We need a draw-out, three-pole air circuit breaker as the main switch for our low-voltage switchboards: 3,200 A continuous, up to 690 V, 50 Hz, to IEC 60947-2. Panel builders want one that can be isolated and exchanged without taking the busbars down. Plan on 2,000 a year. It has to break 100 kA at 400 V and 65 kA at 690 V, carry 65 kA for a second, and stand 8 kV impulse. Keep it within 480 mm high, 520 wide and 550 deep over everything, and 115 kg complete.

The busbars are fixed. They want flat ends 80 mm wide at the rear, poles 115 apart, upper and lower rows 112 apart, with four 13.5 mm holes 40 apart across the bar, 20 and 60 from the end. It stands on four M8 bolts on 442 x 188 and takes an M10 earth lug. One person must move it between connected, test and isolated with less than 60 N of hand force, and it must never part from the busbars under load. When isolated, nothing live may be reachable. The moving part stays earthed in all three positions, and at least 40 control ways stay connected at test. A hoist lifts the moving part away at the front.

Control supply is 230 V. After closing it must be ready to close again within 5 s. With the supply down, someone must get it ready by hand within 30 s, with under 120 N. We have press, sheet-metal, machining, welding, moulding, die-casting, plating, coil-winding and electronics shops, and the usual suppliers for springs, castings, forgings, extrusions, motors and fasteners.

---

**1. Start from heat and fault force**

Steady current sets the copper sections. A fault sets the contact forces: 100 kA rms has a first peak of about 220 kA (x 2.2). Racking must overcome the grip of all six plug-in contacts, and closing must overcome the main contact springs.

**2. Bars 80 x 30**

The busbars fix the width. With 30 mm thickness a bar runs at 3200/2400 = 1.3 A/mm², and a conductor at 1.7 across its two 9 mm bolt holes, or 1.8 in the lower ones, where a pin's hole cuts in between. The twelve bars weigh about 27 kg. At 40 mm they would add about 9 kg and use up most of the mass allowance. At 20 mm their resistance would rise by half. Neighbouring poles keep 35 mm between bars.

**3. Many small plug-in fingers**

Each bar plugs in between 24 sprung copper fingers, 12 above and 12 below. A spring gives two fingers about 160 N, so each contact gets 40 N. At the peak a finger carries about 9 kA and its contact point is repelled by roughly 19 N. Eight fingers with the same total force would have 120 N each against some 170 N, and would be blown open. The narrowest finger section is 6 x 7, or 1008 mm² for 24: 3.2 A/mm².

**4. Main contacts that a fault presses shut**

Each pole has 12 fingers on a moulded carrier. A finger pivots 33 mm from its tip and 50 mm from its tail, so the force along the longer tail presses the tip home. Springs give 60 to 90 N at most tips, about 950 N a pole.

- The tightest solid copper is beside the pivot hole: 12 x 6 x 11.9 = 857 mm², 3.7 A/mm². One second at 65 kA warms it by about 35 K. A pole's 36 braids of 6.4 mm fill 1158 mm², gaps included, and are tighter still if less than 74% of that is copper. Their copper section must be specified, and their heating worked out, before release.
- The two middle fingers carry tungsten-copper tips 1.5 mm proud. They make first and break last, and spare the silver tips.
- Open, the tips stand over 30 mm from the fixed contacts.

**5. Arc chute above each pole**

Fourteen steel plates at 7 mm pitch split the arc into up to 15 short ones. At about 25 V each they oppose with 375 V, above the 327 V phase peak of a 400 V system. At 690 V the peak is 563 V, so there the arc must die at current zero. Gas leaves upward, against an insulating shield.

**6. A spring closes it, not a magnet or a hand**

The contact springs take about 7 J and the opening spring 2.5 J; speed and friction need the rest. A closing magnet would be useless with the supply down, and a directly driven handle would close as slowly as its user. One 6 mm wire spring of about 72 N/mm is compressed from 9 to 29 mm and stores about 27 J.

- Two cams charge it in one turn. A 14-tooth ratchet moves two teeth a stroke, so seven strokes do it.
- The gear motor turns the shaft at 40/3 = 13.3 rpm: 338.5° takes 4.2 s.
- The spring drives a toggle past centre. All poles hang on one 20 mm S355 shaft. An outer pole's 21 N m twists it only 0.1° over the 115 mm pitch.
- The toggle's first link pushes its latch 8° off line, so about a seventh of the force reaches the half shaft that releases it. It can trip wherever the closing lever stands.

**7. Pull the body in near the height of its contacts**

Friction at 144 fingers is about 144 x 40 x 0.2 = 1150 N. A screw pushing directly at floor level would act 145 mm below the mean height of the contacts and tilt the body. Instead, a Tr16x4 screw moves a rack, a cross shaft and two toothed hooks, which hold the body only 40 mm above that mean height. Both sides move together, and the screw holds itself.

- 22.5 turns move the body 46 mm; test lies at 30.
- Sliding takes an estimated 3 N m, under 40 N on the crank's 80 mm arm. But the bars' 20° noses must first spread the fingers: 144 x 40 x tan (20° + 11°) = 3500 N, about 9 N m or 113 N. From 27 mm of travel the arm also strikes the body's front. It must be 200 mm long, on a shank 30 mm longer, and stow elsewhere.
- A roller on a track trips the breaker by about 10 mm of travel, while the bars' flat faces still overlap the finger pads by about 2 mm.

**8. Isolate, earth, withdraw**

Isolated, the bars stand 26 mm from the fingers, behind a laminate shutter. A ramp on each side of the body lifts it on the way in. On each side of the cradle a copper leaf wipes the body's steel side in every position. With the right leaf alone, the left steel side would be earthed only through its pins on the rail and hook. Sliding strips give 48 control ways and still touch at test.

The rails run out 260 mm, so that the bar ends stop 16 mm ahead of the control terminals' hood and the body rises straight. At 240 mm they would stop 4 mm behind the hood's front. With 275 N on each rail, about 170 mm ahead of the roller, the 72 x 3 mm section under the rear notch sees some 18 MPa. The rail's tail still reaches 54 mm behind the roller, and presses up on its guide with 275 x 170/54, about 870 N: 17 MPa if the guide's 8 mm dowel took it all. The roller carries about 1140 N, and its 8 mm stud sees some 95 MPa. Two steel ears take the hoist.

**Making at 2,000 a year**

- Sides, plates and levers: laser-cut steel, bent where needed. Most shapes are too few to repay a die.
- Plug-in fingers (288,000 a year), contact fingers and splitter plates: blanked, so their outlines are flat and free of machining.
- Case halves, rear frame, carriers and chute caps: compression-moulded BMC for heat and arc; drafted walls and moulded seats, with brass inserts for screws.
- Cover, handle and control blocks: flame-retardant thermoplastic, injection moulded with cored sections.
- Bars: sawn, milled at the nose, drilled and silvered.
- Shafts and pins: turned. Cams and latches: case hardened, because they rub.
- Shutter, pole links and chute cheeks: routed laminate.
- Bought: motor, releases, switches, bushes, fasteners, display, keypad.

**Assembly**

1. Braze the contacts, weld the braids, and build the carriers, transformers and chutes.
2. Bolt the conductors into the rear case, lay in the carriers, and close it with the front case.
3. Fit the main shaft, then the mechanism as a tested unit between its two plates.
4. Add releases, handle, motor, steel sides, trip unit, chutes and cover.
5. Build the cradle on its base: screw, sides, cross shaft, rear frame with fingers and shutter, beam and top.
6. Slide the body in on its rails, fit the stops, rack and test.

**Check against the brief**

- 3,200 A heating; 100 kA and 65 kA breaking; 65 kA for 1 s; 8 kV: to be tested to IEC 60947-2.
- Height 435 over the top screws, width 465, depth 492 connected and 538 isolated: met, against 480, 520 and 550. The mounting bolts reach 7.4 mm below the feet into the bearers.
- Mass: about 100 kg by estimate; to be weighed.
- Busbar ends, mounting and earth stud: met, with 80 mm ends at 115 x 112 and four 13.5 mm holes in each, M8 bolts on 442 x 188, and an M10 stud.
- Racking below 60 N: missed, about 113 N as the bars enter; 45 N calculated with the longer crank, to be tested. It turns only 21 mm above the feet, so room for its sweep below them must be checked in the switchboard. Its place when stowed is still to be found, because in the beam's hole it would run into the cross shaft.
- No parting under load: met by the track's geometry; timing to be tested.
- Nothing live reachable when isolated: met for the busbars, whose windows the dropped shutter overlaps by 2 mm, missed for the control supply. Once the body is drawn out, the 230 V control springs are open from below, so they must be recessed in slots too narrow for a finger, with the moving strips raised to reach them. How far the free springs hang down, and what carries the raised strips, is still to be worked out. At test the shutter is still about four fifths open and the bars are 10 mm from live fingers. That is the price of a single 46 mm stroke, so the padlock plate must come out only when isolated: nobody may lock off a circuit at test. The linkage from the racking drive that holds the plate back is still to be designed.
- Earthed in three positions: met for both steel sides, each by its own copper leaf, which when isolated still touches 12 mm inside the side's rear edge, and for the mechanism strapped to the right one; the left leaf is to be tested.
- 40 control ways at test: met, 48, of which 32 are wired.
- Control supply 230 V: met; the motor, releases and trip unit all take it.
- Ready within 5 s: 4.2 s at the motor's rated speed; to be tested under load.
- By hand: seven strokes, about 15 s, at an estimated 80 to 90 N; to be tested.
- Hoisting out: met; the bar ends clear the control terminals' hood by 16 mm.
- Current measurement: the coils have no iron and stay linear up to the full fault current; the trip unit's accuracy is to be tested.

The model that follows doesn't have the longer crank, the recessed control springs or the padlock plate's linkage yet, and all three hold up its release, as does the braids' copper section, which is still to be specified.

design.py (build123d, millimetres) builds the pieces and their assembly, and ends with product, the parts list, where each made piece names the folder of its shop programs. Its other words: bodies: what moves as one, the first standing still; joins: how the copies of a body hold; joints: a tree, each at 0 in the pose drawn; stops: copies that meet at the end of a range; loops: pins that close a linkage; couples: gears, screws, belts and cables; followers: pushed along until they touch; springs: their two ends; cables: drawn only; order: each copy with the way it comes from, and how far; show: about six seconds of the product at work; stands: false if it is held, hung or bolted down; mounted: what a wall, door or bench holds; along: threaded on before the wire is fixed; pushed: stays until it is moved on; part_of: the larger machine; yearly: how many are made in a year; spec: the ratings, loads, sizes and flows of such a product; drives: what moves each axis; tools: tool points with their payload; harnesses: wires and cables with their ends, holds and runs, cut to length. Part 1 of 7:

FILE: design.py
"""Three-pole draw-out air circuit breaker, 3200 A: connected, open and discharged.
x = 0 is the middle pole, y = 0 the front edge of the cradle's sides, and heights count from its feet. Frames and housings have that datum as their origin;
levers have their pivot, and repeated pieces their seat. Points of the mechanism are (y, z); its angles run from +y toward +z."""
from math import acos, asin, atan2, cos, degrees, dist, hypot, pi, radians, sin, tan

from build123d import *


def polar(centre, radius, angle):
    return (centre[0] + radius * cos(radians(angle)), centre[1] + radius * sin(radians(angle)))


def bearing(a, b):
    return degrees(atan2(b[1] - a[1], b[0] - a[0]))


def knee(a, ra, b, rb, side=1):
    """Where a link of length ra from a meets one of length rb from b, left (1) or right (-1) of the line from a to b."""
    d = dist(a, b)
    return polar(a, ra, bearing(a, b) + side * degrees(acos((ra * ra + d * d - rb * rb) / (2 * ra * d))))


def rel(point, origin):
    return (point[0] - origin[0], point[1] - origin[1])


ZERO = (0, 0)
SIDES = (-1, 1)  # left, right
LEFT, RIGHT, FRONT, REAR, UP, DOWN = (-1, 0, 0), (1, 0, 0), (0, -1, 0), (0, 1, 0), (0, 0, 1), (0, 0, -1)
CUT = Mode.SUBTRACT
DRAFT = 0.5
PLAY = 0.06  # off a shaft that runs in a reamed hole
GRIP = 0.03  # on a shaft that is pressed in
LEAD = 0.5  # chamfer on the end of a shaft
BACKLASH = 0.06  # off a tooth's thickness, in modules

# ---- Cradle
HEIGHT, EAR_X, FOOT_X = 432, 217.5, 232.5
SIDE_T, SIDE_OUT = 3, 202.5
SIDE_IN = SIDE_OUT - SIDE_T
LUG_Y, LUG_X, LUG_SPANS = 343, 214, ((0, 72), (253, 342))
LUG_BOLT_Z, LUG_HOLE_Z = (54, 276), (27, 303, 329)
LUG_BOLTS = [(s * LUG_X, z) for s in SIDES for z in LUG_BOLT_Z]
GRIP_AT, GRIP_HOLE, GRIP_FLANGE, GRIP_DEPTH, GRIP_WALL = (198, 375), (114, 43), (138, 56), (24, 38), 2.5  # the pocket's depth below and above
TOP_Y, TOP_T = (69, 296), 2
TOP_SCREWS = [(y, 421) for y in (81, 111, 262)]
SHIELD_SCREWS = [(x, 98) for x in (-152, 0, 152)]
SHIELD_RIVET_X, SHIELD_RIVET_Y = 181, (137, 286)
SHIELD_RIVETS = [(s * SHIELD_RIVET_X, y) for s in SIDES for y in SHIELD_RIVET_Y]
FOOT_SCREWS, EARTH_BOLT, BOND_SCREW = [(80, 17), (315, 17)], (131, 17), (152, 27)
MOUNT_X, MOUNT_Y, MOUNT_BOLT = 221, (92, 280), 12
BASE_Z, BASE_T = 3, 2.5
BASE_TOP = BASE_Z + BASE_T
BASE_HOLES = [(s * 162.5, y) for s in SIDES for y in (105, 280)]  # the frame's 325 x 175 pattern
BASE_SCREWS = [(x, 50) for x in (-150, -85, 85, 150)]
ANGLE_Y = 32
FRAME_SCREWS, FRAME_BOLT = [(344, 216), (322, 203)], (333, 185)
CELL_SWITCH_SCREWS, CELL_SWITCH_Z, SPARE_HOLE = [(36, 257), (96, 257)], (250, 277), (84, 221)
CELL_PLUNGER, CELL_TRAVEL, STRIKER_T, STRIKER_Z = (188, 82, 243.5), 3, 2.5, (222, 238)  # the plunger's tip, pressed in
EARTH_TOUCH, EARTH_LEAF, EARTH_RAMP, EARTH_ROOT = (226, 266), (40, 2), 12, 138  # where the leaf wipes the body, its width and thickness
EARTH_SCREWS = [(EARTH_ROOT - 10, EARTH_TOUCH[1] + s * 10) for s in SIDES]

# ---- Rails
RAIL_X, RAIL_T, RAIL_Z, RAIL_END = 185.5, 3, (58, 177.7), 330
GUIDE_BAR, GUIDE_GROOVE, GUIDE_GAP = 16, RAIL_T + 0.4, 8.5
UPPER_BOLTS, UPPER_DOWEL, UPPER_MID = [(29, 184), (131, 184)], (14, 184), 80
LOWER_BOLTS, LOWER_DOWEL = [(y, 52) for y in (47, 149, 321)], (108, 52)
ROLLER_AT, ROLLER_SPIGOT, STOP_BLOCK_AT = (13, 50), 10, (15, 85)
DRAW_OUT = 260
RAIL_STOP = (STOP_BLOCK_AT[0] + 5 + DRAW_OUT + 3, STOP_BLOCK_AT[1])
CATCH_SCREW, CATCH_TRAVEL = (29, 146.5), 5.5
CATCH_STUDS, CATCH_POST = [(55, 112), (55, 153)], (66, 110)
SHORT_SPRING, LONG_SPRING, POST_D, POST_NECK, POST_HEAD = 16.5, 47, 4, 2.4, 1
RAIL_POST = (CATCH_POST[0], CATCH_POST[1] + SHORT_SPRING + POST_NECK)
POSTS = {  # lengths of shank and neck
    "Rail post": (5, 6), "Plate post": (5, 4.8), "Handle post": (8, 5), "Link post": (14.4, 7.4), "Gear plate post": (15, 2.5),
}
RIVETED_POSTS = {"Catch post": (4.6, 4.6, 6, 5), "Shutter post": (7, 4, 0.6, 5.2)}  # diameters of shoulder and head, lengths of shoulder and neck
SPIGOT_D, SPIGOT_LENGTH, SPIGOT_SUNK = 3, 2, 0.8
SHOULDER_D, LONG_SHOULDER = 5.5, 8  # DIN 923 M4

# ---- Racking drive
SCREW_Z, SCREW_D, SCREW_PITCH, SCREW_TURNS = 21, 16, 4, 22.5  # thread and turns
SOCKET_Y, COLLAR_Y, THREAD_Y = (3, 15), 27, 44
NUT_Y, NUT_SCREWS = (54, 97.9), [(0, 62), (0, 76)]  # the nut stops on a sleeve when connected, and on the screw's bearing when disconnected
SCREW_BEARING_Y, SCREW_BEARING_TOP, SCREW_BEARING_BOLTS = (188, 200), 30.5, [(-16, 194), (16, 194)]
CROSS_SHAFT = (232, 31)
RACK_MODULE, PINION_TEETH = 1.5, 24
SIDE_MODULE, SIDE_TEETH, SECTOR_TEETH = 2, 24, 110
PINION_R = RACK_MODULE * PINION_TEETH / 2
RACK_Z, RACK_T = CROSS_SHAFT[1] + PINION_R - RACK_MODULE, 8
KEEPER_X, KEEPER_Y, KEEPER_T, KEEPER_SCREWS = 28, (220, 272), 1.5, [(s * 38, 256) for s in SIDES]
HOOK_ANGLE = 84
HOOK_AT = polar(CROSS_SHAFT, SIDE_MODULE * (SIDE_TEETH + SECTOR_TEETH) / 2, HOOK_ANGLE)
HOOK_X, HOOK_T = 192.5, 3
RACK_GAPS = [CROSS_SHAFT[0] + radians(90 - HOOK_ANGLE) * PINION_R + k * pi * RACK_MODULE for k in range(-24, 3)]
GEAR_HUB, GEAR_PIN_D, PINION_WIDTH, SIDE_WIDTH = 6, 6, 20, 6.8  # the hub reaches so far to each side of its pin
GEAR_PIN_X = (GEAR_HUB - HOOK_X, -GEAR_HUB - PINION_WIDTH / 2, HOOK_X - GEAR_HUB)
PUSH_TRAVEL = SCREW_TURNS * SCREW_PITCH
CROSS_SWING = degrees(PUSH_TRAVEL / PINION_R)
HOOK_SWING = CROSS_SWING * SIDE_TEETH / SECTOR_TEETH
STROKE, TEST_TRAVEL = 46, 30  # from the connected position
DRIVE_PIN, DRIVE_PIN_D, DRIVE_SPIGOT, HORN_R = (HOOK_AT[0] + STROKE / 2, HOOK_AT[1] + 42), 12, 18, (47, 53)  # the fork's front and rear horn
CARRY_PINS, CARRY_D, RAIL_LIP = [(148, 160), (262, 138)], 16, 18  # the rear pin's head passes under the hook's stud

# ---- Front beam; points are (x, z)
BEAM_X, BEAM_Y, BEAM_H, BEAM_WALL = 196.5, -2, 45, 2.5
PANEL_X, PANEL_Y, PANEL_H, SCOOP_Y, SCOOPS = 156, -8, 40, -3, ((-154, -34), (68, 154))
BEAM_SCREWS, KEYHOLE = [(-166, 30), (165, 18)], (165, 33.5)
POINTER_AT, CRANK_AT, KNOB_AT, PADLOCK_X = (35, SCREW_Z), (125, SCREW_Z), (-62, SCREW_Z), -99
LOCK_TRAVEL, LOCK_STUDS, LOCK_T, PADLOCK_TRAVEL = 8, [(-45, SCREW_Z), (-29, SCREW_Z)], 1.5, 14
LOCK_FACE = ANGLE_Y - LOCK_T - 0.05
KNOB_BLIND, KNOB_TONGUE = BEAM_Y + BEAM_WALL + 0.7, 6
POINTER_PIN, POINTER_MARKS = (69, 11), (27, 0, -27)  # the pin on the nut, (y, z)
POINTER_WIRE, POINTER_BEND, POINTER_SCREW_Y = 3, 4, 24
POINTER_FACE, POINTER_LINE = PANEL_Y + BEAM_WALL + 0.2, (1.6, 0.4)  # the line's width and depth
POINTER_ROD = [(0, 18, 0), (0, 42, 0), (-15.5, 58, -5.3), (0.5, 168, -12), (0, 180, 0), (0, 199, 0)]  # from the pointer's axis
CRANK_PINS, CRANK_FORK, CRANK_SQUARE, CRANK_TIP = (58, 138), (5.2, 6), (58, 70), 6.6  # y of the folding crank's hinges; its forks' width and reach

# ---- Poles
POLE_PITCH, LOWER_Z, ROW_PITCH = 115, 110, 112
POLES = (-POLE_PITCH, 0, POLE_PITCH)
WALL_X = POLE_PITCH / 2
UPPER_Z = LOWER_Z + ROW_PITCH
BARS = [(x, z) for x in POLES for z in (LOWER_Z, UPPER_Z)]
BAR_W, BAR_T, CHAMBER_W = 80, 30, 104
STAB_END, TERMINAL_Y, TERMINAL_LENGTH = 324, 336, 132
FRAME_X, FRAME_Y, FRAME_Z, FRAME_WALL, FRAME_BOSS_Z, LUG_SEAT = 172, (303, 364), (57, 298), 8, (178, 224), 357
FRAME_RIM, PHASE_RIB = 8, 24  # heights behind the frame
BRIDGE_FINGERS, BRIDGE_PITCH, FINGER_T = 12, 6.6, 6
BRIDGE_X = [(k - (BRIDGE_FINGERS - 1) / 2) * BRIDGE_PITCH for k in range(BRIDGE_FINGERS)]
CAGE_T, BRACKET_T, TERMINAL_LEAD, STAB_LEAD = 2, 2.5, 1.5, (4, 20)  # the stab's lead-in is a length and an angle
BRIDGE_BACK, BRIDGE_NOTCH, BRIDGE_FOLLOW, CAGE_WEB_Y, CAGE_Z = 27, 20, 0.6, -9, 47  # from the middle of the terminal's front end
BRIDGE_SPRING, BRIDGE_SPRING_D, BRIDGE_SPRING_Y, PRESSURE_T, PRESSURE_SEAT = 11, 12, -8, 4, (9, 13)  # the seat is a countersunk hole
BRIDGE_SPRING_X = [x + BRIDGE_PITCH / 2 for x in BRIDGE_X[::2]]
PRESSURE_Z = BRIDGE_BACK + BRIDGE_SPRING - (PRESSURE_SEAT[1] - BRIDGE_SPRING_D) / 2
CAGE_SCREW_Y, BRACKET_BOLT, BRACKET_SCREWS = 9, (26, 42), [(-24, 30), (8, 30)]  # from the terminal's front end
SHUTTER_Y, SHUTTER_LIFT, SHUTTER_OVER, SHUTTER_SPRING = 298.7, 36, 3, 94
SHUTTER_STUDS = [(s * WALL_X, z) for s in SIDES for z in (200, 262)]
FRAME_POSTS = [(s * WALL_X, 78) for s in SIDES]
SHUTTER_POSTS = [(x, z + SHUTTER_SPRING + (SHOULDER_D + POST_NECK) / 2) for x, z in FRAME_POSTS]
SHUTTER_PIVOT, SHUTTER_LEVER_X, SHUTTER_SWING = (269, 308), 191.5, 30.5  # the right lever
SHUTTER_PIN = polar(SHUTTER_PIVOT, 16, -27)
CASE_X, CASE_Y, CASE_SPLIT, CASE_REAR, CASE_Z, CASE_WALL = 177, 135, 205, 285, (58, 346), 8
TIE_BOLTS = [(s * x, z) for s in SIDES for x, z in ((164, 66), (173.5, 335.5))]
TIE_BOSS, CASE_EAR = 21.5, (186, 305)  # the boss round each bolt
LOWER_CASE_SCREWS, UPPER_CASE_SCREWS = ([(s * WALL_X, z) for s in SIDES] for z in (68, 337))  # they draw the walls between the poles together
CASE_SCREW_Y, TONGUE, TONGUE_PLAY = 254.5, (4.4, 5), 0.2  # the tongue's width and height
TONGUES = [(s * x, 78, top) for s in SIDES for x, top in ((WALL_X, 328), (WALL_X + POLE_PITCH, 305))]  # x, and z from, to
LIFT_Y, LIFT_Z, LIFT_X, LIFT_SLOT = (140, 250), (286, 346), 188.5, (90, 24)  # the lifting ear of each cheek
CHEEK_BOLTS = [(y, z) for y in (170, 255) for z in (85, 235)]
CHEEK_SCREWS, STRAP_T = [(167, 119), (167, 160)], 5
CARRIER_AT, CARRIER_LINK, FINGER_PIVOT = (CASE_SPLIT, 105), (-14, 78), (15, 84)  # the last two on the upright carrier
FINGERS, FINGER_PITCH, FINGER_SPRING_V, WIPE = 12, 6.6, (110, 117), 3
FINGER_X = [(k - (FINGERS - 1) / 2) * FINGER_PITCH for k in range(FINGERS)]
ARCING, ARCING_LEAD = (5, 6), 1.5  # the middle fingers make first and break last
TIP_FACE, TIP_T, TIP_CROWN, PAD_T, PAD_H = 24, 2, 30, 3, 16
FINGER_BACK, FINGER_BOSS, FINGER_TAIL, CONTACT_SPRING = 7, 18, (1, 34), 20
CARRIER_CORNER, CARRIER_R = (-22, 105), 3  # it lands on the buffers
CARRIER_X, CARRIER_HUB, CARRIER_TOP, BAFFLE_GAP = 51, 9, 126, 1  # half its width, and the radii that run along the case's baffles
BRAIDS, BRAID_D, BRAID_PITCH, BRAID_Z = 3, 6.4, 7, 107  # to a finger
UPPER_Y, LOWER_Y = CASE_SPLIT + TIP_FACE - WIPE + PAD_T, 236  # front ends of the conductors
BAR_BOLT_X, NUT_BAR = 28, (74, 16, 8)
UPPER_BAR_BOLTS, LOWER_BAR_BOLTS = ([(s * BAR_BOLT_X, y) for s in SIDES] for y in (250, 243))
SEAT_H, RUNNER_T, BUFFER_X, BUFFER_H = 14, 2, 30, 6
DUCT_X, DUCT_Z, DUCT = -85, 62.6, (10, 9)  # the groove under the case that takes the transformers' leads
CT_SIZE, CT_SKIN, CT_CORE, CT_BUILD, CT_STRIP = (102, 76), 2, (89, 52), 3, 10  # the core's window, thickness and width
CT_PARTING, CT_FORMER, CT_LAYER = 19, 4, 1  # where the supply winding ends; the measuring coil's former and the depth of its wire
CT_Y, CT_LEADS, CT_SCREWS = 257, -33.5, [(s * WALL_X, LOWER_Z) for s in SIDES]
BAR_PIN, LOWER_PIN_Y, UPPER_PIN_Y = (8, 40), (CT_Y - 9, CASE_REAR + 6), (CASE_REAR - CASE_WALL - 4, CASE_REAR + 4)  # a pin on each side of the rear wall
CHUTE_Y, CHUTE_X, CHUTE_SCREW_Y, CHEEK_SCREW_Y = (160, 264), 42, (151, 274), (180, 244)
SPLITTERS, SPLITTER_PITCH, SPLITTER_T, SPLITTER_TABS, MESH_Z = 14, 7, 2, (272, 308), 328
SPLITTER_Y = [165.5 + k * SPLITTER_PITCH for k in range(SPLITTERS)]

# ---- Mechanism
PLATE_IN, PLATE_T, PLATE_TOP = 43, 3, 258
PLATE_OUT = PLATE_IN + PLATE_T
PLATE_BOLT_Z, PLATE_DOWELS, FLANGE_SCREWS = (77, 112, 240), [(s * WALL_X, 93) for s in SIDES], [(s * 60.5, 65.5) for s in SIDES]
MAIN_SHAFT, MAIN_D, MAIN_SWING = (122, 205), 20, 50
ARM_PIN, TOGGLE_ARM, TOGGLE_ANGLE = polar(MAIN_SHAFT, 36, -80), 34, -105
TOGGLE_PIN = polar(MAIN_SHAFT, TOGGLE_ARM, TOGGLE_ANGLE)
ARM_X, ARM_T, LIGHT_ARM_T, POLE_LINK = 5.5, 4, 3, 38
LINK_PIN = knee(CARRIER_AT, hypot(*CARRIER_LINK), ARM_PIN, POLE_LINK, -1)
CARRIER_OPEN = bearing(CARRIER_AT, LINK_PIN) - bearing(ZERO, CARRIER_LINK)
BLOCK_X, BLOCK_BOLTS = 146, (-23, 23)
SPRING_ARM_X, SPRING_EYE, FLAG_PIN = -33, polar(MAIN_SHAFT, 30, -135), polar(MAIN_SHAFT, 32, 155)
CAM_SHAFT, CAM_X, CAM_T, CAM_BASE, CAM_TOP = (74, 125), 27, 6, 12, 33.3
CAM_START, CAM_RISE, CAM_DWELL, CAM_FALL = 89.5, 295, 15, 0.75  # past its peak it falls enough for the spring to turn it against friction
CHARGED = 338.5  # the cams' turn at which their pin lands on the closing latch
CAM_PIN_R, CAM_PIN_ANGLE = 23, 192
TOE_ANGLE, CLOSING_SWING = 17, 5.5  # the pin pulls on the closing latch's toe so far off the line from its rod, and swings it aside until it meets the lever's stub
LEVER_AT, LEVER_X, LEVER_T, ROLLER_R, ROLLER_BORE = (30, 127), 20, 6, 7, 6.5
CAM_ROLLER = knee(LEVER_AT, 40, CAM_SHAFT, CAM_BASE + ROLLER_R)
PUSH_PIN, SPRING_PIN = polar(LEVER_AT, 85, 37), polar(LEVER_AT, 36, -105.5)
TIE_BAR, TRUNNION, SPRING_SEAT, SPRING_D, SEAT_D = polar(SPRING_PIN, 15, 196), (120, 92), 10, 36, 38
CLOSING_SPRING = dist(SPRING_PIN, TRUNNION) - 2 * SPRING_SEAT
TRIP_SWING, ANCHOR_R, ANCHOR_ANGLE, NOSE_R, NOSE_ANGLE = 42, 38, 114, 58, 150  # the first link, as latched
SECOND_LINK, THIRD_LINK, LINK_T, PAIR_X = 36, 49, 8, 4.2
ANCHOR_PIN = polar(CAM_SHAFT, ANCHOR_R, ANCHOR_ANGLE + TRIP_SWING)
KNEE_PIN = knee(ANCHOR_PIN, SECOND_LINK, TOGGLE_PIN, THIRD_LINK)
TOGGLE_SHUT = polar(MAIN_SHAFT, TOGGLE_ARM, TOGGLE_ANGLE + MAIN_SWING)
LATCHED_PIN = polar(CAM_SHAFT, ANCHOR_R, ANCHOR_ANGLE)
KNEE_SHUT = knee(LATCHED_PIN, SECOND_LINK, TOGGLE_SHUT, THIRD_LINK, -1)
TOGGLE_STOP = polar(polar(KNEE_SHUT, 4, bearing(KNEE_SHUT, TOGGLE_SHUT)), 12, bearing(KNEE_SHUT, TOGGLE_SHUT) - 90)
LINK_POST_R, LINK_POST_ANGLE, RESET_OVER = 45, 130, 0.5  # the first link resets so many degrees past its latch
LINK_POST, LINK_HEEL = polar(CAM_SHAFT, LINK_POST_R, LINK_POST_ANGLE + TRIP_SWING), polar(ZERO, 13.5, 84)
LINK_SPRING_X = LINK_T / 2 - POSTS["Link post"][0] - POSTS["Link post"][1] / 2
LATCH_ROD, HALF_SHAFT, ANCHOR_ROD, FLAG_AT = (22, 187), (30, 224), (44, 253), (30, 202)
LATCHED_ROLLER = polar(polar(CAM_SHAFT, NOSE_R - 4, NOSE_ANGLE), 5.05, NOSE_ANGLE + 90)
NOSE_PUSH = bearing(LATCH_ROD, LATCHED_ROLLER) - 8  # the nose pushes the roller this way: about a seventh of its force reaches the half shaft
NOSE_CROWN = 25  # the radius of its face, which so keeps that angle while the roller runs off
LATCH_ROLLER = knee(LATCH_ROD, dist(LATCH_ROD, LATCHED_ROLLER), CAM_SHAFT, NOSE_R + 5, -1)
LATCH_SWING = bearing(LATCH_ROD, LATCHED_ROLLER) - bearing(LATCH_ROD, LATCH_ROLLER)
SPRING_TOP = ANCHOR_ROD[1] - 4
LATCH_EAR = (ANCHOR_ROD[0], SPRING_TOP - LONG_SPRING - 3.5)
CLOSING_LATCH_X, RELEASE_SWING, PADDLE_X, PADDLE_TOP, FLAG_R = 34.5, 20, 21.5, 8.5, 38
RELEASE_FLAT, SLEEVE_FLAT, HALF_NOTCH = bearing(HALF_SHAFT, LATCH_ROD) + RELEASE_SWING, 6.5, 16  # the way that the flats face, the sleeve's from its axis, the notch's width
SLEEVE, SLEEVE_X, FLAG_X = 33, 26.3, (PLATE_IN - 2.2, PLATE_IN - 0.2)
LATCH_CLIPS = (-PAIR_X - 4.2, PAIR_X + 3.1, CLOSING_LATCH_X - 1.2, CLOSING_LATCH_X + 4.1)
OPENING_SPRING = dist(LATCH_ROD, SPRING_EYE) - 10
HANDLE_X, HANDLE_HUB, HANDLE_TOP, HANDLE_SWING = (52, 71), 42, 296, 55
HANDLE_FLUTED = [(-100, 0), (-55, 0), (-55, 40), (-85, 60), (-91, 175), (-100, 175)]  # what of its rim is fluted, from its pivot
RATCHET_TEETH, RATCHET_R, PAWL_R, PAWL_ANGLE, PAWL_REACH = 14, (21, 25), 32, 155, 38
RATCHET_X, RATCHET_T, RATCHET_FLAT, CAM_FLAT, LEVER_FLAT = (PLATE_OUT + 0.4, 60), 5.8, 6, 7, 3.2  # the flats from their shafts' axes
HOLD_ANGLE = PAWL_ANGLE - 4 * 360 / RATCHET_TEETH + 1.2  # it leads the driving pawl, which so has room to drop in
IDLE_TEETH = (1, 2)  # the driving ratchet lacks them, so that the handle idles once the spring is charged
PAWL_TAIL, PAWL_TAIL_R, PAWL_X = -18, 33, (PLATE_OUT + 2.15, 57.8)  # the holding pawl, the driving pawl
PAWL_POST_R = PAWL_TAIL_R + 3 + SHORT_SPRING + POST_NECK / 2
HANDLE_PIN_R, HANDLE_PIN_ANGLE = 36.5, -125
HANDLE_PIN = polar(CAM_SHAFT, HANDLE_PIN_R, HANDLE_PIN_ANGLE)
HANDLE_POST = polar(HANDLE_PIN, 2.5 + LONG_SPRING + POST_NECK / 2, 171)
GEAR_MODULE, GEAR_TEETH, MOTOR_TEETH, MOTOR_ANGLE, GEAR_X, GEAR_HUB_X = 1.5, 54, 18, 35, 126, 143
MOTOR_PINION = polar(CAM_SHAFT, GEAR_MODULE * (GEAR_TEETH + MOTOR_TEETH) / 2, MOTOR_ANGLE)
MOTOR_AT, MOTOR_SCREWS = (62, 204), [(50, 200), (72, 214), (95, 175)]
GEAR_PLATE_X, GEAR_SPACERS, TIE_ROD, GEAR_PLATE_SCREWS = (102, 153), [(22, 87), (22, 163)], (52, 74), [(166, 92), (166, 240)]
STRAP_SCREWS = [GEAR_PLATE_SCREWS[0], CHEEK_SCREWS[0]]
LIMIT_SCREWS, LIMIT_X, LIMIT_CAM_R, GEAR_PLATE_POST = [(31, 114), (41, 136)], 110, 26, (21, 124)
SPACERS = {  # diameter, length, thread
    "Tie bar": (12, 2 * PLATE_IN, 6), "Trunnion": (12 + GRIP, 2 * PLATE_IN, 6),
    "Gear spacer": (10, GEAR_PLATE_X[1] - GEAR_PLATE_X[0] - PLATE_T, 5), "Tie rod": (10, GEAR_PLATE_X[0] - PLATE_OUT, 5),
}

# ---- Racking interlock: between the connected, test and disconnected positions it holds the breaker tripped
INTERLOCK_T, INTERLOCK_LIFT, INTERLOCK_STUDS, INTERLOCK_ROLLER = 2.5, 3.8, [(96, 73), (52, 184)], (10, 6)
INTERLOCK_X, INTERLOCK_PIN, INTERLOCK_FOOT = -PLATE_OUT - 1.7, (HALF_SHAFT[0] - 9.5, HALF_SHAFT[1] + 5.4), (107, 57.5)
TRACK_X, TRACK_RAMP, TRACK_VALLEY, TRACK_GAP, TRACK_SCREWS = -65, 30, 4, 0.5, [(-80, 68), (-80, 102)]

# ---- Ready to close: one pawl blocks the closing paddle while the contacts are closed, another while anything holds the breaker tripped
LOCK_ROD, LOCK_PAWL_T, LOCK_SWING, LOCK_EYE = (70, 244), 2, 20, 7
TAIL_W, TAIL_LUG, TAIL_END = 19, 4, LOCK_ROD[0] + 1.5 - HALF_SHAFT[0]
CLOSED_PAWL_X, TRIPPED_PAWL_X = (-32, 13.2), (-29.8, 10.6)  # the middles of their cheeks
LOCK_CLIPS = (CLOSED_PAWL_X[0] - 1.85, CLOSED_PAWL_X[1] + 1.1)

# ---- Releases and switches on the shelf; points are (x, y)
SHELF_T, SHELF_SCREWS = 2.5, [(-WALL_X, 273), (165, 273)]  # the screws (x, z)
SHELF_TOP = PLATE_TOP + SHELF_T
PLUNGER_Y, PLUNGER_STROKE = 54, 7
PLUNGER_Z = HALF_SHAFT[1] + PADDLE_TOP
COIL_X, UNDERVOLT_X, ACTUATOR_X, AUX_AT = 23, 64, -56.5, (131, 115)
COIL_SCREWS, UNDERVOLT_SCREWS = [(0, -19), (0, 22)], [(26, -18), (64, 20)]  # from the plunger
ACTUATOR_SCREWS, AUX_SCREWS = [(0, -12), (0, 14)], [(-23, -19), (13, -19)]  # from the plunger
STANDING_SCREWS = [(x + u, y + v) for (x, y), screws in (((-COIL_X, PLUNGER_Y), COIL_SCREWS), ((COIL_X, PLUNGER_Y), COIL_SCREWS),
                                                         ((UNDERVOLT_X, PLUNGER_Y), UNDERVOLT_SCREWS), (AUX_AT, AUX_SCREWS)) for u, v in screws]
HANGING_SCREWS = [(ACTUATOR_X + u, PLUNGER_Y + v) for u, v in ACTUATOR_SCREWS]
RESET_SHAFT, RESET_SHAFT_X, RESET_T, RESET_TIP = (62.6, 262), (-156, -72.7), 2.5, (56, 299)  # the rocker between the trip plunger and the reset button
RESET_PIN = 3  # the pin on the trip plunger lies one diameter above its tip
SWITCH_CAM, SWITCH_CAM_R = polar(ZERO, 7, 155), 19
AUX_TIP = MAIN_SHAFT[1] + SWITCH_CAM[1] + SWITCH_CAM_R

# ---- Secondary contacts
COLUMNS, COLUMN_PITCH = 24, 9.75
COLUMN_X = [(k - (COLUMNS - 1) / 2) * COLUMN_PITCH for k in range(COLUMNS)]
WAY_X = [x + s * COLUMN_PITCH / 4 for x in COLUMN_X for s in SIDES]
BLOCK_SCREWS, SECONDARY_Z = [(-127, 418), (127, 418)], (370, 399)
TIERS, CHANNEL_TOP, CONTACT_Y = [(52, 408), (60.5, 418.5)], 383.5, 97  # (y, z) of the odd and the even terminals
TERMINAL_SEATS = [(y, (x, z)) for y, z in TIERS for x in COLUMN_X]
WAY_W, BED_W, LUG_W, LUG_BARB = 1.8, 2.3, 3, 0.2  # the ways stand 3 apart in air, and 5 over the rib between them
WIPER_T, STRIP_T, BED_Z, LUG_Z, LUG_REACH = 0.5, 1, 32, (10, 21), 6  # heights on the moving block
PLUG_SHIELD_T = 1
PLUG_Y, PLUG_Z, HOLDER_X, PLUG_BRACKET_SCREWS = (91, 133), 335, 149, [(x, 324) for x in (-52, 0, 52)]

# ---- Trip unit and front cover; points are (x, z)
UNIT_X, UNIT_Z, UNIT_NOSE, UNIT_Y = -115, 182.5, (51, 172), (-13, 44, 60, 100)  # face, shoulder, seam, back
UNIT_PLINTH, PLINTH_Y = (58.5, 199), -10  # the step that carries the nose
UNIT_OUTLINE = [(-150, 331), (-73, 331), (-73, 68), (-142, 68), (-156, 88), (-156, 280), (-162, 291), (-162, 312), (-150, 319)]
UNIT_EARS, EAR_LENGTH, UNIT_LEGS = [(-69, 325), (-69, 74), (-166, 298)], 13, [(-163, 318), (-68, 302), (-125, 82)]
DISPLAY_AT, DISPLAY_BOARD_Y, TRIP_BOARD_Y = (UNIT_X, 221.5), -4.5, 92
DISPLAY_SCREWS = [(UNIT_X + s * 16, z) for s in SIDES for z in (142, 255)]
BOARD_SCREWS = [*((UNIT_X + s * 28, z) for s in SIDES for z in (110, 232)), (UNIT_X, 310)]
TOP_SOCKETS, SIDE_SOCKETS = {"J1": -133, "J2": -95}, {"J3": 190, "J4": 152.5, "J5": 177}  # x on the trip board's upper edge, z on its right one
SOCKET_WINDOWS = [(-141, -83, 327, 331.5), (-77, -72.5, 134, 196)]  # x and z from, to
LAMPS = [*((-131 + 8 * k, 242) for k in range(5)), *((-131.5 + 11 * k, 210) for k in range(4)), *((-98, 180 - 6 * k) for k in range(4)), (-126, 189), (-120, 174), (-131.5, 163), (-111.5, 163), (-103, 153)]
LID_HINGE, HASP_AT, KEYPAD_AT, CLEAR_AT = (-16, 102), (-101, 137), (UNIT_X, 120), (-98, 189)  # the hinge (y, z)
LID_PIN_D = 2.1  # the coiled pin before it is squeezed into its holes of 2
FACE_X, FACE_Y, FACE_Z, COVER_WALL = 175.5, -15, (72, 327), 3
FLANGE_Y, COVER_REAR, POST_Y = 40, 130, 95
SLOT_X, SLOT_TOP = (50, 75), 307
BUTTON_X, BUTTON_Z, BUTTON_SIZE, BUTTON_Y, BUTTON_TRAVEL, BUTTON_WALL = 25, 243, (26, 24), -24, 5, 2.7
BASIN_Y, LENS_Y, LENS_Z, LENS_SIZE = -19.5, -16.5, 202, (26, 11)
RESET_AT, RESET_SIZE, RESET_Y = (-116.5, 298), (14.5, 7.2), -18
RESET_TRAVEL, RESET_WELL, RESET_SPRING = 7, RESET_Y + 14, 16  # it stands out so far after a fault

# ---- Wiring
MOUNT_SIZE, MOUNT_H = 12.5, 3.2
TIE_MOUNTS = {  # what it sticks to, where, the way it faces, the way the wires run
    "left": ("Front case", (-40, CASE_Y, 298), FRONT, RIGHT), "middle": ("Front case", (22, CASE_Y, 298), FRONT, RIGHT),
    "unit": ("Trip unit back", (-73.25, 88, 235), RIGHT, DOWN), "plate": ("Outer gear plate", (GEAR_PLATE_X[1], 22, 235), LEFT, DOWN),
    "mechanism": ("Left mechanism plate", (-PLATE_OUT, 106, 158), LEFT, FRONT),
    **{f"pole {k + 1}": ("Rear case", (x, CASE_REAR, 65), REAR, RIGHT) for k, x in enumerate((-38, 30, 86))},
    **{f"side {k + 1}": ("Right side", (SIDE_IN, *at), LEFT, REAR) for k, at in enumerate(((135, 325), (280, 348)))},
}

INSERTS = {  # self-tapping inserts of the mouldings: thread, mouth, way out
    "Rear frame": [*((6, (x + s * u, FRAME_Y[1], z + s * v), REAR) for x, z in BARS for s in SIDES for u, v in BRACKET_SCREWS),
                   *((d, (s * SIDE_IN, *at), (s, 0, 0)) for s in SIDES for d, at in zip((6, 5, 5), (FRAME_BOLT, *FRAME_SCREWS))),
                   *((4, (x, FRAME_Y[0], z), FRONT) for x, z in SHUTTER_STUDS + FRAME_POSTS), *((8, (x, LUG_Y + SIDE_T, z), FRONT) for x, z in LUG_BOLTS)],
    "Front case": [*((8, (s * WALL_X, CASE_Y, z), FRONT) for s in SIDES for z in PLATE_BOLT_Z),
                   *((6, (s * BLOCK_X, CASE_Y, MAIN_SHAFT[1] + z), FRONT) for s in SIDES for z in BLOCK_BOLTS),
                   *((5, (x, CASE_Y, z), FRONT) for x, z in (*((s * x, z) for s in SIDES for x, z in CHEEK_SCREWS), *SHELF_SCREWS, *GEAR_PLATE_SCREWS, *UNIT_LEGS)),
                   *((4, (x, CASE_Y, z), FRONT) for x, z in PLUG_BRACKET_SCREWS + FLANGE_SCREWS), *((6, (x, CASE_SPLIT, z), REAR) for x, z in LOWER_CASE_SCREWS + UPPER_CASE_SCREWS),
                   *((6, (s * CASE_X, *at), (s, 0, 0)) for s in SIDES for at in CHEEK_BOLTS[:2]), *((5, (x, CHUTE_SCREW_Y[0], CASE_Z[1]), UP) for x in POLES)],
    "Rear case": [*((4, (x, CASE_REAR, z), REAR) for x, z in CT_SCREWS),
                  *((6, (s * CASE_X, *at), (s, 0, 0)) for s in SIDES for at in CHEEK_BOLTS[2:]), *((5, (x, CHUTE_SCREW_Y[1], CASE_Z[1]), UP) for x in POLES)],
    "Charging handle": [(4, (PAWL_X[1] + 2.15, *polar(CAM_SHAFT, PAWL_R, PAWL_ANGLE)), LEFT)],
}


def on_carrier(point):
    """Where a point of the upright carrier lies with the contacts open."""
    return polar(CARRIER_AT, hypot(*point), bearing(ZERO, point) + CARRIER_OPEN)


BUFFER_AT = polar(on_carrier((CARRIER_CORNER[0] + CARRIER_R, CARRIER_CORNER[1] - CARRIER_R)), CARRIER_R, 180)
BUFFERS = [(x + s * BUFFER_X, BUFFER_AT[1]) for x in POLES for s in SIDES]


# ---------------------------------------------------------------- Sketches
def outline(*points, r=0):
    """A polygon whose corners are rounded by r, or by a point's third number."""
    clockwise = sum((b[0] - a[0]) * (b[1] + a[1]) for a, b in zip(points, points[1:] + points[:1])) > 0
    with BuildSketch() as s:
        Polygon(*[p[:2] for p in (points[::-1] if clockwise else points)], align=None)
        for radius in {p[2] if len(p) > 2 else r for p in points} - {0}:
            corners = [p for p in points if (p[2] if len(p) > 2 else r) == radius]
            fillet([v for v in s.vertices() if any(dist((v.X, v.Y), p[:2]) < 1e-4 for p in corners)], radius)
    return s.sketch


def rect(u0, u1, v0, v1, r=0):
    return outline((u0, v0), (u1, v0), (u1, v1), (u0, v1), r=r)


def pads(points, width, height, r=0):
    with BuildSketch() as s, Locations(*points):
        RectangleRounded(width, height, r) if r else Rectangle(width, height)
    return s.sketch


def discs(points, d):
    with BuildSketch() as s, Locations(*points):
        Circle(d / 2)
    return s.sketch


def crosses(points, across):
    """The recesses of screw heads."""
    return pads(points, across, across / 5) + pads(points, across / 5, across)


def slot(a, b, width):
    with BuildSketch() as s, Locations(((a[0] + b[0]) / 2, (a[1] + b[1]) / 2)):
        SlotCenterToCenter(dist(a, b), width, rotation=bearing(a, b))
    return s.sketch


def sector(centre, r0, r1, a0, a1):
    return (discs([centre], 2 * r1) - discs([centre], 2 * r0)) & outline(centre, *(polar(centre, 2 * r1, a) for a in (a0, (a0 + a1) / 2, a1)))


def arc_slot(centre, radius, a0, a1, width):
    with BuildSketch() as s:
        with BuildLine(mode=Mode.PRIVATE):
            path = CenterArc(centre, radius, a0, a1 - a0)
        SlotArc(path, width)
    return s.sketch


def lever(*eyes):
    """The outline that runs round each eye (centre, radius) and on to the next."""
    with BuildSketch() as s:
        for (a, ra), (b, rb) in zip(eyes, eyes[1:]):
            way, off = bearing(a, b), degrees(acos((ra - rb) / dist(a, b)))
            with BuildLine():
                ThreePointArc(polar(a, ra, way + off), polar(a, ra, way + 180), polar(a, ra, way - off))
                ThreePointArc(polar(b, rb, way - off), polar(b, rb, way), polar(b, rb, way + off))
                for side in SIDES:
                    Line(polar(a, ra, way + side * off), polar(b, rb, way + side * off))
            make_face()
    return s.sketch


def hexagon(across_flats):
    with BuildSketch() as s:
        RegularPolygon(across_flats / 2, 6, major_radius=False)
    return s.sketch


def octagon(centre, width, height, corner):
    with BuildSketch() as s:
        with Locations(centre):
            Rectangle(width, height)
        chamfer(s.vertices(), corner)
    return s.sketch


def flatted(d, flat):
    """A round with one flat, that far above its centre."""
    return discs([ZERO], d) - rect(-d, d, flat, d)


def folded(t, *line, r=None):
    """The section of a sheet bent along its middle line; the inner radius is one thickness unless it is given."""
    r = r or t
    ways = [bearing(a, b) for a, b in zip(line, line[1:])]
    faces = {}
    for side in SIDES:
        faces[side] = [polar(line[0], t / 2, ways[0] + side * 90)]
        for point, before, after in zip(line[1:], ways, ways[1:]):
            turn = (after - before + 180) % 360 - 180
            corner = polar(point, t / 2 / cos(radians(turn / 2)), before + turn / 2 + side * 90)
            faces[side].append((*corner, r if turn * side > 0 else r + t))
        faces[side].append(polar(line[-1], t / 2, ways[-1] + side * 90))
    return outline(*faces[-1], *faces[1][::-1])


def gear(module, teeth, first=0, count=None):
    """Involute teeth of 20 degrees, the first centred on that angle; with count, a sector of so many."""
    pitch_r, step = module * teeth / 2, 360 / teeth
    base_r, root_r, tip_r = pitch_r * cos(radians(20)), pitch_r - 1.25 * module, pitch_r + module
    involute = lambda r: degrees(tan(acos(base_r / r)) - acos(base_r / r))
    half = lambda r: step / 4 - degrees(BACKLASH / 2 * module / pitch_r) + involute(pitch_r) - involute(max(r, base_r))
    start_r = max(base_r, root_r)
    radii = (start_r, (start_r + tip_r) / 2, tip_r)
    with BuildSketch() as s:
        with BuildLine():
            for k in range(count or teeth):
                a = first + k * step
                for side in SIDES:
                    ThreePointArc(*[polar(ZERO, r, a + side * half(r)) for r in radii])
                    if start_r > root_r:
                        Line(polar(ZERO, root_r, a + side * half(root_r)), polar(ZERO, start_r, a + side * half(root_r)))
                CenterArc(ZERO, tip_r, a - half(tip_r), 2 * half(tip_r))
                CenterArc(ZERO, root_r, a + half(root_r), step - 2 * half(root_r))
            if count:
                Polyline(polar(ZERO, root_r, first + count * step - half(root_r)), ZERO, polar(ZERO, root_r, first - half(root_r)))
        make_face()
    return s.sketch


# ---------------------------------------------------------------- Features; a taper narrows from the first face to the second
def prism(plane, sketch, length, mode, taper):
    if not taper:
        return extrude(plane * sketch, length, mode=mode)
    drafted = extrude(sketch, abs(length), taper=taper, mode=Mode.PRIVATE)
    return add(plane * (drafted if length > 0 else drafted.mirror(Plane.XY)), mode=mode)


def along_x(sketch, x0, x1, mode=Mode.ADD, taper=0):
    """Extrudes a sketch in (y, z)."""
    return prism(Plane.YZ.offset(x0), sketch, x1 - x0, mode, taper)


def along_y(sketch, y0, y1, mode=Mode.ADD, taper=0):
    """Extrudes a sketch in (x, z)."""
    return prism(Plane.XZ.offset(-y0), sketch, y0 - y1, mode, taper)


def along_z(sketch, z0, z1, mode=Mode.ADD, taper=0):
    """Extrudes a sketch in (x, y)."""
    return prism(Plane.XY.offset(z0), sketch, z1 - z0, mode, taper)


def turned(axis, start, *steps, lead=(0, 0)):
    """Revolves steps of (diameter, end) that follow each other along the axis from start; lead chamfers the two ends."""
    profile = [(start, 0)]
    for d, end in steps:
        profile += [(profile[-1][0], d / 2), (end, d / 2)]
    if lead[0]:
        profile[1:2] = [(start, steps[0][0] / 2 - lead[0]), (start + lead[0], steps[0][0] / 2)]
    if lead[1]:
        profile[-1:] = [(end - lead[1], d / 2), (end, d / 2 - lead[1])]
    plane = Plane((0, 0, 0), x_dir=axis.direction, z_dir=REAR if axis == Axis.Z else UP)
    return revolve(plane * outline(*profile, (end, 0)), axis)


def rivet_cone(mouth, way, mode=Mode.ADD):
    """The head of a riveted post, or its countersink."""
    return add(Solid.make_cone(SPIGOT_D / 2 + SPIGOT_SUNK, SPIGOT_D / 2, SPIGOT_SUNK, Plane(mouth, z_dir=way)), mode=mode)


def drill_point(d, floor, way, angle=118):
    """The cone that a drill leaves beyond the floor of a blind hole."""
    return add(Solid.make_cone(d / 2, 0, d / 2 / tan(radians(angle / 2)), Plane(floor, z_dir=way)), mode=CUT)


def rim_of(faces):
    """The edges that run round a patch of faces."""
    edges = [edge for face in faces for edge in face.edges()]
    return [edge for edge in edges if edges.count(edge) == 1]


def core_out(cores, way, r):
    """Cuts cores that point this way out of a moulding, and rounds the rim of each one's floor."""
    for core in cores.solids():
        add(core.fillet(r, core.faces().sort_by(Axis((0, 0, 0), way))[-1].edges()), mode=CUT)


def handed(part, side):
    """A right-hand piece, or for the left side its mirror image."""
    return part if side > 0 else mirror(part, Plane.YZ)


# ---------------------------------------------------------------- Standard parts
HEX = {4: (7, 2.8, 3.2), 5: (8, 3.5, 4.7), 6: (10, 4, 5.2), 8: (13, 5.3, 6.8), 10: (16, 6.4, 8.4)}  # across flats, head, nut
PAN = {2.9: (5.5, 2.4), 3: (5.6, 2.4), 3.5: (6.6, 2.9), 4: (8, 3.1), 5: (9.5, 3.7)}  # head across, high
WASHER = {5: (5.3, 10, 1), 6: (6.4, 12, 1.6), 8: (8.4, 16, 1.6), 10: (10.5, 20, 2)}  # bore, outside, thick
SPRING_WASHER = {5: (5.1, 9.2, 1.2), 6: (6.1, 11.8, 1.6), 8: (8.1, 14.8, 2), 10: (10.2, 18.1, 2.2)}  # bore, outside, thick
CONICAL_WASHER = {6: (6.4, 14, 1.5), 8: (8.4, 18, 2)}  # DIN 6796, pressed flat
CLINCH_HOLE = 6.4  # for a self-clinching nut M5
INSERT = {4: (6, 8), 5: (7, 8), 6: (8, 8), 8: (10, 12)}  # outer thread, length
INSERT_PILOT = 0.9  # of the outer thread
E_CLIP = {4: (9, 0.7), 6: (12, 0.7), 8: (16, 1), 9: (18.5, 1.1), 12: (23, 1.3)}  # outside, thick
CIRCLIP = {10: (9.6, 1, 1.8, 3.3), 18: (17, 1.2, 2.4, 3.9)}  # DIN 471, by its shaft: groove, thick, widths of back and lugs
CIRCLIP_PLAY = 0.1  # its groove is so much wider


def make_hex_bolt(d, length):
    with BuildPart() as p:
        along_z(hexagon(HEX[d][0]), 0, HEX[d][1])
        along_z(discs([ZERO], d), -length, 0)
    return p.part


def make_nut(d):
    with BuildPart() as p:
        along_z(hexagon(HEX[d][0]) - discs([ZERO], d), 0, HEX[d][2])
    return p.part


def make_square_nut():
    """DIN 562 M3."""
    with BuildPart() as p:
        along_z(pads([ZERO], 5.5, 5.5) - discs([ZERO], 3), 0, 1.8)
    return p.part


def make_clinch_nut():
    """M5; its shank is pressed into the sheet below z = 0."""
    with BuildPart() as p:
        turned(Axis.Z, -0.9, (CLINCH_HOLE, 0), (8.7, 2))
        along_z(discs([ZERO], 5), -0.9, 2, CUT)
    return p.part


def make_pan_screw(d, length):
    across, high = PAN[d]
    with BuildPart() as p:
        turned(Axis.Z, -length, (d, 0), (across, high))
        fillet(p.edges().sort_by(Axis.Z)[-1], high * 0.55)
        along_z(crosses([ZERO], d), high / 3, high, CUT)
    return p.part


def make_cap_screw(d, length, washer=None):
    """washer: diameter and thickness of a captive one, which then bears on z = 0."""
    t = washer[1] if washer else 0
    with BuildPart() as p:
        turned(Axis.Z, t - length, (d, 0), *[washer] * bool(washer), ({5: 8.5, 6: 10, 8: 13, 10: 16}[d], t + d))
        along_z(hexagon({5: 4, 6: 5, 8: 6, 10: 8}[d]), t + d / 2, t + d, CUT)
    return p.part


def make_countersunk_screw(d, length):
    with BuildPart() as p:
        revolve(Plane.XZ * outline(ZERO, (1.12 * d, 0), (d / 2, -0.62 * d), (d / 2, -length), (0, -length)), Axis.Z)
        along_z(hexagon(0.6 * d), -0.4 * d, 0, CUT)
    return p.part


def make_set_screw(d, length):
    with BuildPart() as p:
        turned(Axis.Z, -length, (d, 0), lead=(0.12 * d, 0))
        along_z(hexagon(d / 2), -d / 2, 0, CUT)
    return p.part


def make_shoulder_screw(shoulder):
    """DIN 923 M4; the shoulder seats on z = 0."""
    with BuildPart() as p:
        turned(Axis.Z, -6, (4, 0), (SHOULDER_D, shoulder), (8.5, shoulder + 2.4))
        along_z(pads([ZERO], 9, 1.2), shoulder + 1.2, shoulder + 2.4, CUT)
    return p.part


def make_rivet(d, grip):
    with BuildPart() as p:
        turned(Axis.Z, -grip - 0.6 * d, (1.75 * d, -grip), (d, 0), (1.75 * d, 0.6 * d))
        fillet([p.edges().sort_by(Axis.Z)[k] for k in (0, -1)], 0.55 * d)
    return p.part


def make_ring(bore, outside, length):
    """A washer, spacer or roller."""
    with BuildPart() as p:
        along_z(discs([ZERO], outside) - discs([ZERO], bore), 0, length)
    return p.part


def make_spring_washer(d):
    """DIN 127 B, pressed flat."""
    bore, outside, thick = SPRING_WASHER[d]
    with BuildPart() as p:
        along_z(discs([ZERO], outside) - discs([ZERO], bore) - rect(-outside, 0, -thick / 4, thick / 4), 0, thick)
    return p.part


def make_spring(name):
    wire, outside = COILS[name][:2]
    return make_ring(outside - 2 * wire, outside, dist(*SPRINGS[name][0]))


def make_e_clip(groove):
    outside, thick = E_CLIP[groove]
    with BuildPart() as p:
        along_z(discs([ZERO], outside) - discs([ZERO], groove), 0, thick)
        along_z(rect(0, outside, -0.42 * groove, 0.42 * groove), 0, thick, CUT)
    return p.part


def make_circlip(shaft):
    """DIN 471, as it sits in its groove."""
    groove, thick, back, lug = CIRCLIP[shaft]
    eyes = [polar(ZERO, (groove + lug) / 2, s * degrees(1.3 * lug / (groove + lug))) for s in SIDES]
    with BuildPart() as p:
        along_z(discs([(-back / 4, 0)], groove + 1.5 * back) + discs(eyes, lug + 0.2), 0, thick)
        along_z(discs([ZERO], groove) + rect(0, shaft, -lug / 5, lug / 5), 0, thick, CUT)
        along_z(discs(eyes, lug / 2), 0, thick, CUT)
    return p.part


def make_dowel(d, length):
    with BuildPart() as p:
        along_z(discs([ZERO], d), 0, length)
        chamfer(p.edges().filter_by(GeomType.CIRCLE), d / 10)
    return p.part

def make_slotted_pin(d, length):
    """ISO 8752, as it sits in its hole."""
    with BuildPart() as p:
        turned(Axis.Z, 0, (d, length), lead=(d / 10, d / 10))
        along_z(discs([ZERO], 0.6 * d) + rect(0, d, -d / 20, d / 20), 0, length, CUT)
    return p.part


def make_bush(bore):
    with BuildPart() as p:
        turned(Axis.Z, -PLATE_T, (bore + 4, 0), (22, 2))
        along_z(discs([ZERO], bore), -PLATE_T, 2, CUT)
    return p.part


def make_tie_mount():
    """The wires run along its x axis."""
    with BuildPart() as p:
        along_z(pads([ZERO], MOUNT_SIZE, MOUNT_SIZE, 1), 0, 1)
        along_z(pads([ZERO], 7, 4), 1, MOUNT_H)
        along_y(rect(-1.7, 1.7, 1, 2.3), -2, 2, CUT)
    return p.part


def insert_seats(name):
    """A hole for each insert of that moulding, and beyond it room for the screw's tip."""
    for d, at, out in INSERTS[name]:
        outside, length = INSERT[d]
        prism(Plane(at, z_dir=out), discs([ZERO], INSERT_PILOT * outside), -length, CUT, DRAFT)
        if out[1]:
            extrude(Plane(at, z_dir=out) * discs([ZERO], d + 0.4), -length - 3, mode=CUT)


# ---------------------------------------------------------------- Cradle
def make_side(side):
    x = (SIDE_IN, SIDE_OUT)
    middle, root, tongue = SIDE_OUT - SIDE_T / 2, LUG_Y - 6, FRAME_Y[1] - 0.3
    with BuildPart() as p:
        along_x(outline((0, 22, 2), (61, 22, 1), (61, 0), (root, 0), (root, 75), (LUG_Y, 75), (tongue, 96, 8), (tongue, 224, 8), (LUG_Y, 250), (root, 250), (root, 342),
                        (298, 342, 2), (298, 430, 2), (15, 430, 2), (0, 414, 2), (0, 175, 2), (21, 173, 2), (21, 96, 2), (0, 94, 2)), *x)
        for span in LUG_SPANS:
            along_z(folded(SIDE_T, (middle, root), (middle, LUG_Y + SIDE_T / 2), (224.5, LUG_Y + SIDE_T / 2)), *span)
        along_y(discs([(LUG_X, z) for z in LUG_HOLE_Z], 10) + discs([(LUG_X, z) for z in LUG_BOLT_Z], 9), LUG_Y, LUG_Y + SIDE_T, CUT)
        along_x(pads([GRIP_AT], *GRIP_HOLE, 2), *x, CUT)
        along_x(arc_slot(CROSS_SHAFT, 34, 88, 116, 11), *x, CUT)
        for d, points in ((4, [*CELL_SWITCH_SCREWS, SPARE_HOLE]), (4.5, [BOND_SCREW]), (5, [CATCH_SCREW]), (5.5, TOP_SCREWS + FOOT_SCREWS + FRAME_SCREWS),
                          (6.6, [*UPPER_BOLTS, *LOWER_BOLTS, HOOK_AT, STOP_BLOCK_AT, FRAME_BOLT]), (8, [UPPER_DOWEL, LOWER_DOWEL]),
                          (8.4, [SHUTTER_PIVOT]), (ROLLER_SPIGOT, [ROLLER_AT]), (10.5, [EARTH_BOLT]), (22, [CROSS_SHAFT])):
            along_x(discs(points, d), *x, CUT)
        along_x(discs(EARTH_SCREWS, 6), *x, CUT)
    return handed(p.part, side)


def make_foot(side):
    x, middle = (SIDE_OUT, SIDE_OUT + SIDE_T), SIDE_OUT + SIDE_T / 2
    with BuildPart() as p:
        along_y(folded(SIDE_T, (middle, 27), (middle, SIDE_T / 2), (FOOT_X, SIDE_T / 2)), 64, 329)
        fillet(p.edges().filter_by(Axis.Z).group_by(Axis.X)[-1], 4)
        along_x(discs([CROSS_SHAFT], 25) + discs([BOND_SCREW], 10) + discs([EARTH_BOLT], 10.5) + discs(FOOT_SCREWS, 5.5), *x, CUT)
        along_z(discs([(MOUNT_X, y) for y in MOUNT_Y], 9), 0, SIDE_T, CUT)
    return handed(p.part, side)


def make_base():
    x, z = SIDE_IN - BASE_T / 2, BASE_Z + BASE_T / 2
    with BuildPart() as p:
        along_y(folded(BASE_T, (-x, 34), (-x, z), (x, z), (x, 34)), 40, 335)
        along_z(pads([(s * SIDE_IN, CROSS_SHAFT[0]) for s in SIDES], 42, 72, 3), 0, 35, CUT)  # room for the side gears
        along_x(discs(FOOT_SCREWS, CLINCH_HOLE) + discs([BOND_SCREW], 4) + discs([EARTH_BOLT], 10.5), -SIDE_IN, SIDE_IN, CUT)
        along_z(discs(BASE_HOLES, 14) + discs(BASE_SCREWS, 5.5) + discs(SCREW_BEARING_BOLTS, CLINCH_HOLE) + discs(TRACK_SCREWS + KEEPER_SCREWS, 4), BASE_Z, BASE_TOP, CUT)
    return p.part


def make_base_seat():
    """Fills the space under two of the base's fixing holes, so that bolts there clamp solid steel."""
    holes = [(0, y) for _, y in BASE_HOLES[:2]]
    with BuildPart() as p:
        along_z(slot(*holes, 30) - discs(holes, 14), 0, BASE_Z)
    return p.part


def make_front_angle():
    y, middle = (ANGLE_Y, ANGLE_Y + SIDE_T), ANGLE_Y + SIDE_T / 2
    with BuildPart() as p:
        along_x(folded(SIDE_T, (middle, BEAM_H), (middle, SIDE_T / 2), (58, SIDE_T / 2)), -EAR_X, EAR_X)
        fillet(p.edges().filter_by(Axis.Y).group_by(Axis.Z)[-1] + p.edges().filter_by(Axis.Z).group_by(Axis.Y)[-1], 5)
        for s in SIDES:
            along_y(slot((s * 210, 13), (s * 210, 37.5), 7), *y, CUT)
            along_y(rect(s * (SIDE_IN - 0.2), s * (SIDE_OUT + 0.2), 21.8, BEAM_H), *y, CUT)
        along_y(discs([(0, SCREW_Z)], SCREW_D + 0.2) + discs([CRANK_AT], 17) + discs([KEYHOLE], 16) + discs([POINTER_AT], 3.2) + discs(BEAM_SCREWS, 5) + discs(LOCK_STUDS, 4), *y, CUT)
        along_z(discs(BASE_SCREWS, 5), 0, SIDE_T, CUT)
    return p.part


def make_top_cover():
    y, z, x = TOP_Y[0] + TOP_T / 2, HEIGHT - TOP_T / 2, SIDE_IN - TOP_T / 2
    with BuildPart() as p:
        along_x(folded(TOP_T, (y, 387), (y, z), (TOP_Y[1], z)), -195, 195)
        along_y(rect(-x, x, 387, HEIGHT - 2 * TOP_T), TOP_Y[0], TOP_Y[0] + TOP_T)
        along_y(folded(TOP_T, (-x, 411), (-x, z), (x, z), (x, 411)), TOP_Y[0] + 2 * TOP_T + 0.5, TOP_Y[1])
        along_x(discs(TOP_SCREWS, CLINCH_HOLE), -SIDE_IN, SIDE_IN, CUT)
        along_y(discs(BLOCK_SCREWS, CLINCH_HOLE), TOP_Y[0], TOP_Y[0] + TOP_T, CUT)
        along_z(discs(SHIELD_SCREWS, 4.5) + discs(SHIELD_RIVETS, 3.1), HEIGHT - TOP_T, HEIGHT, CUT)
    return p.part
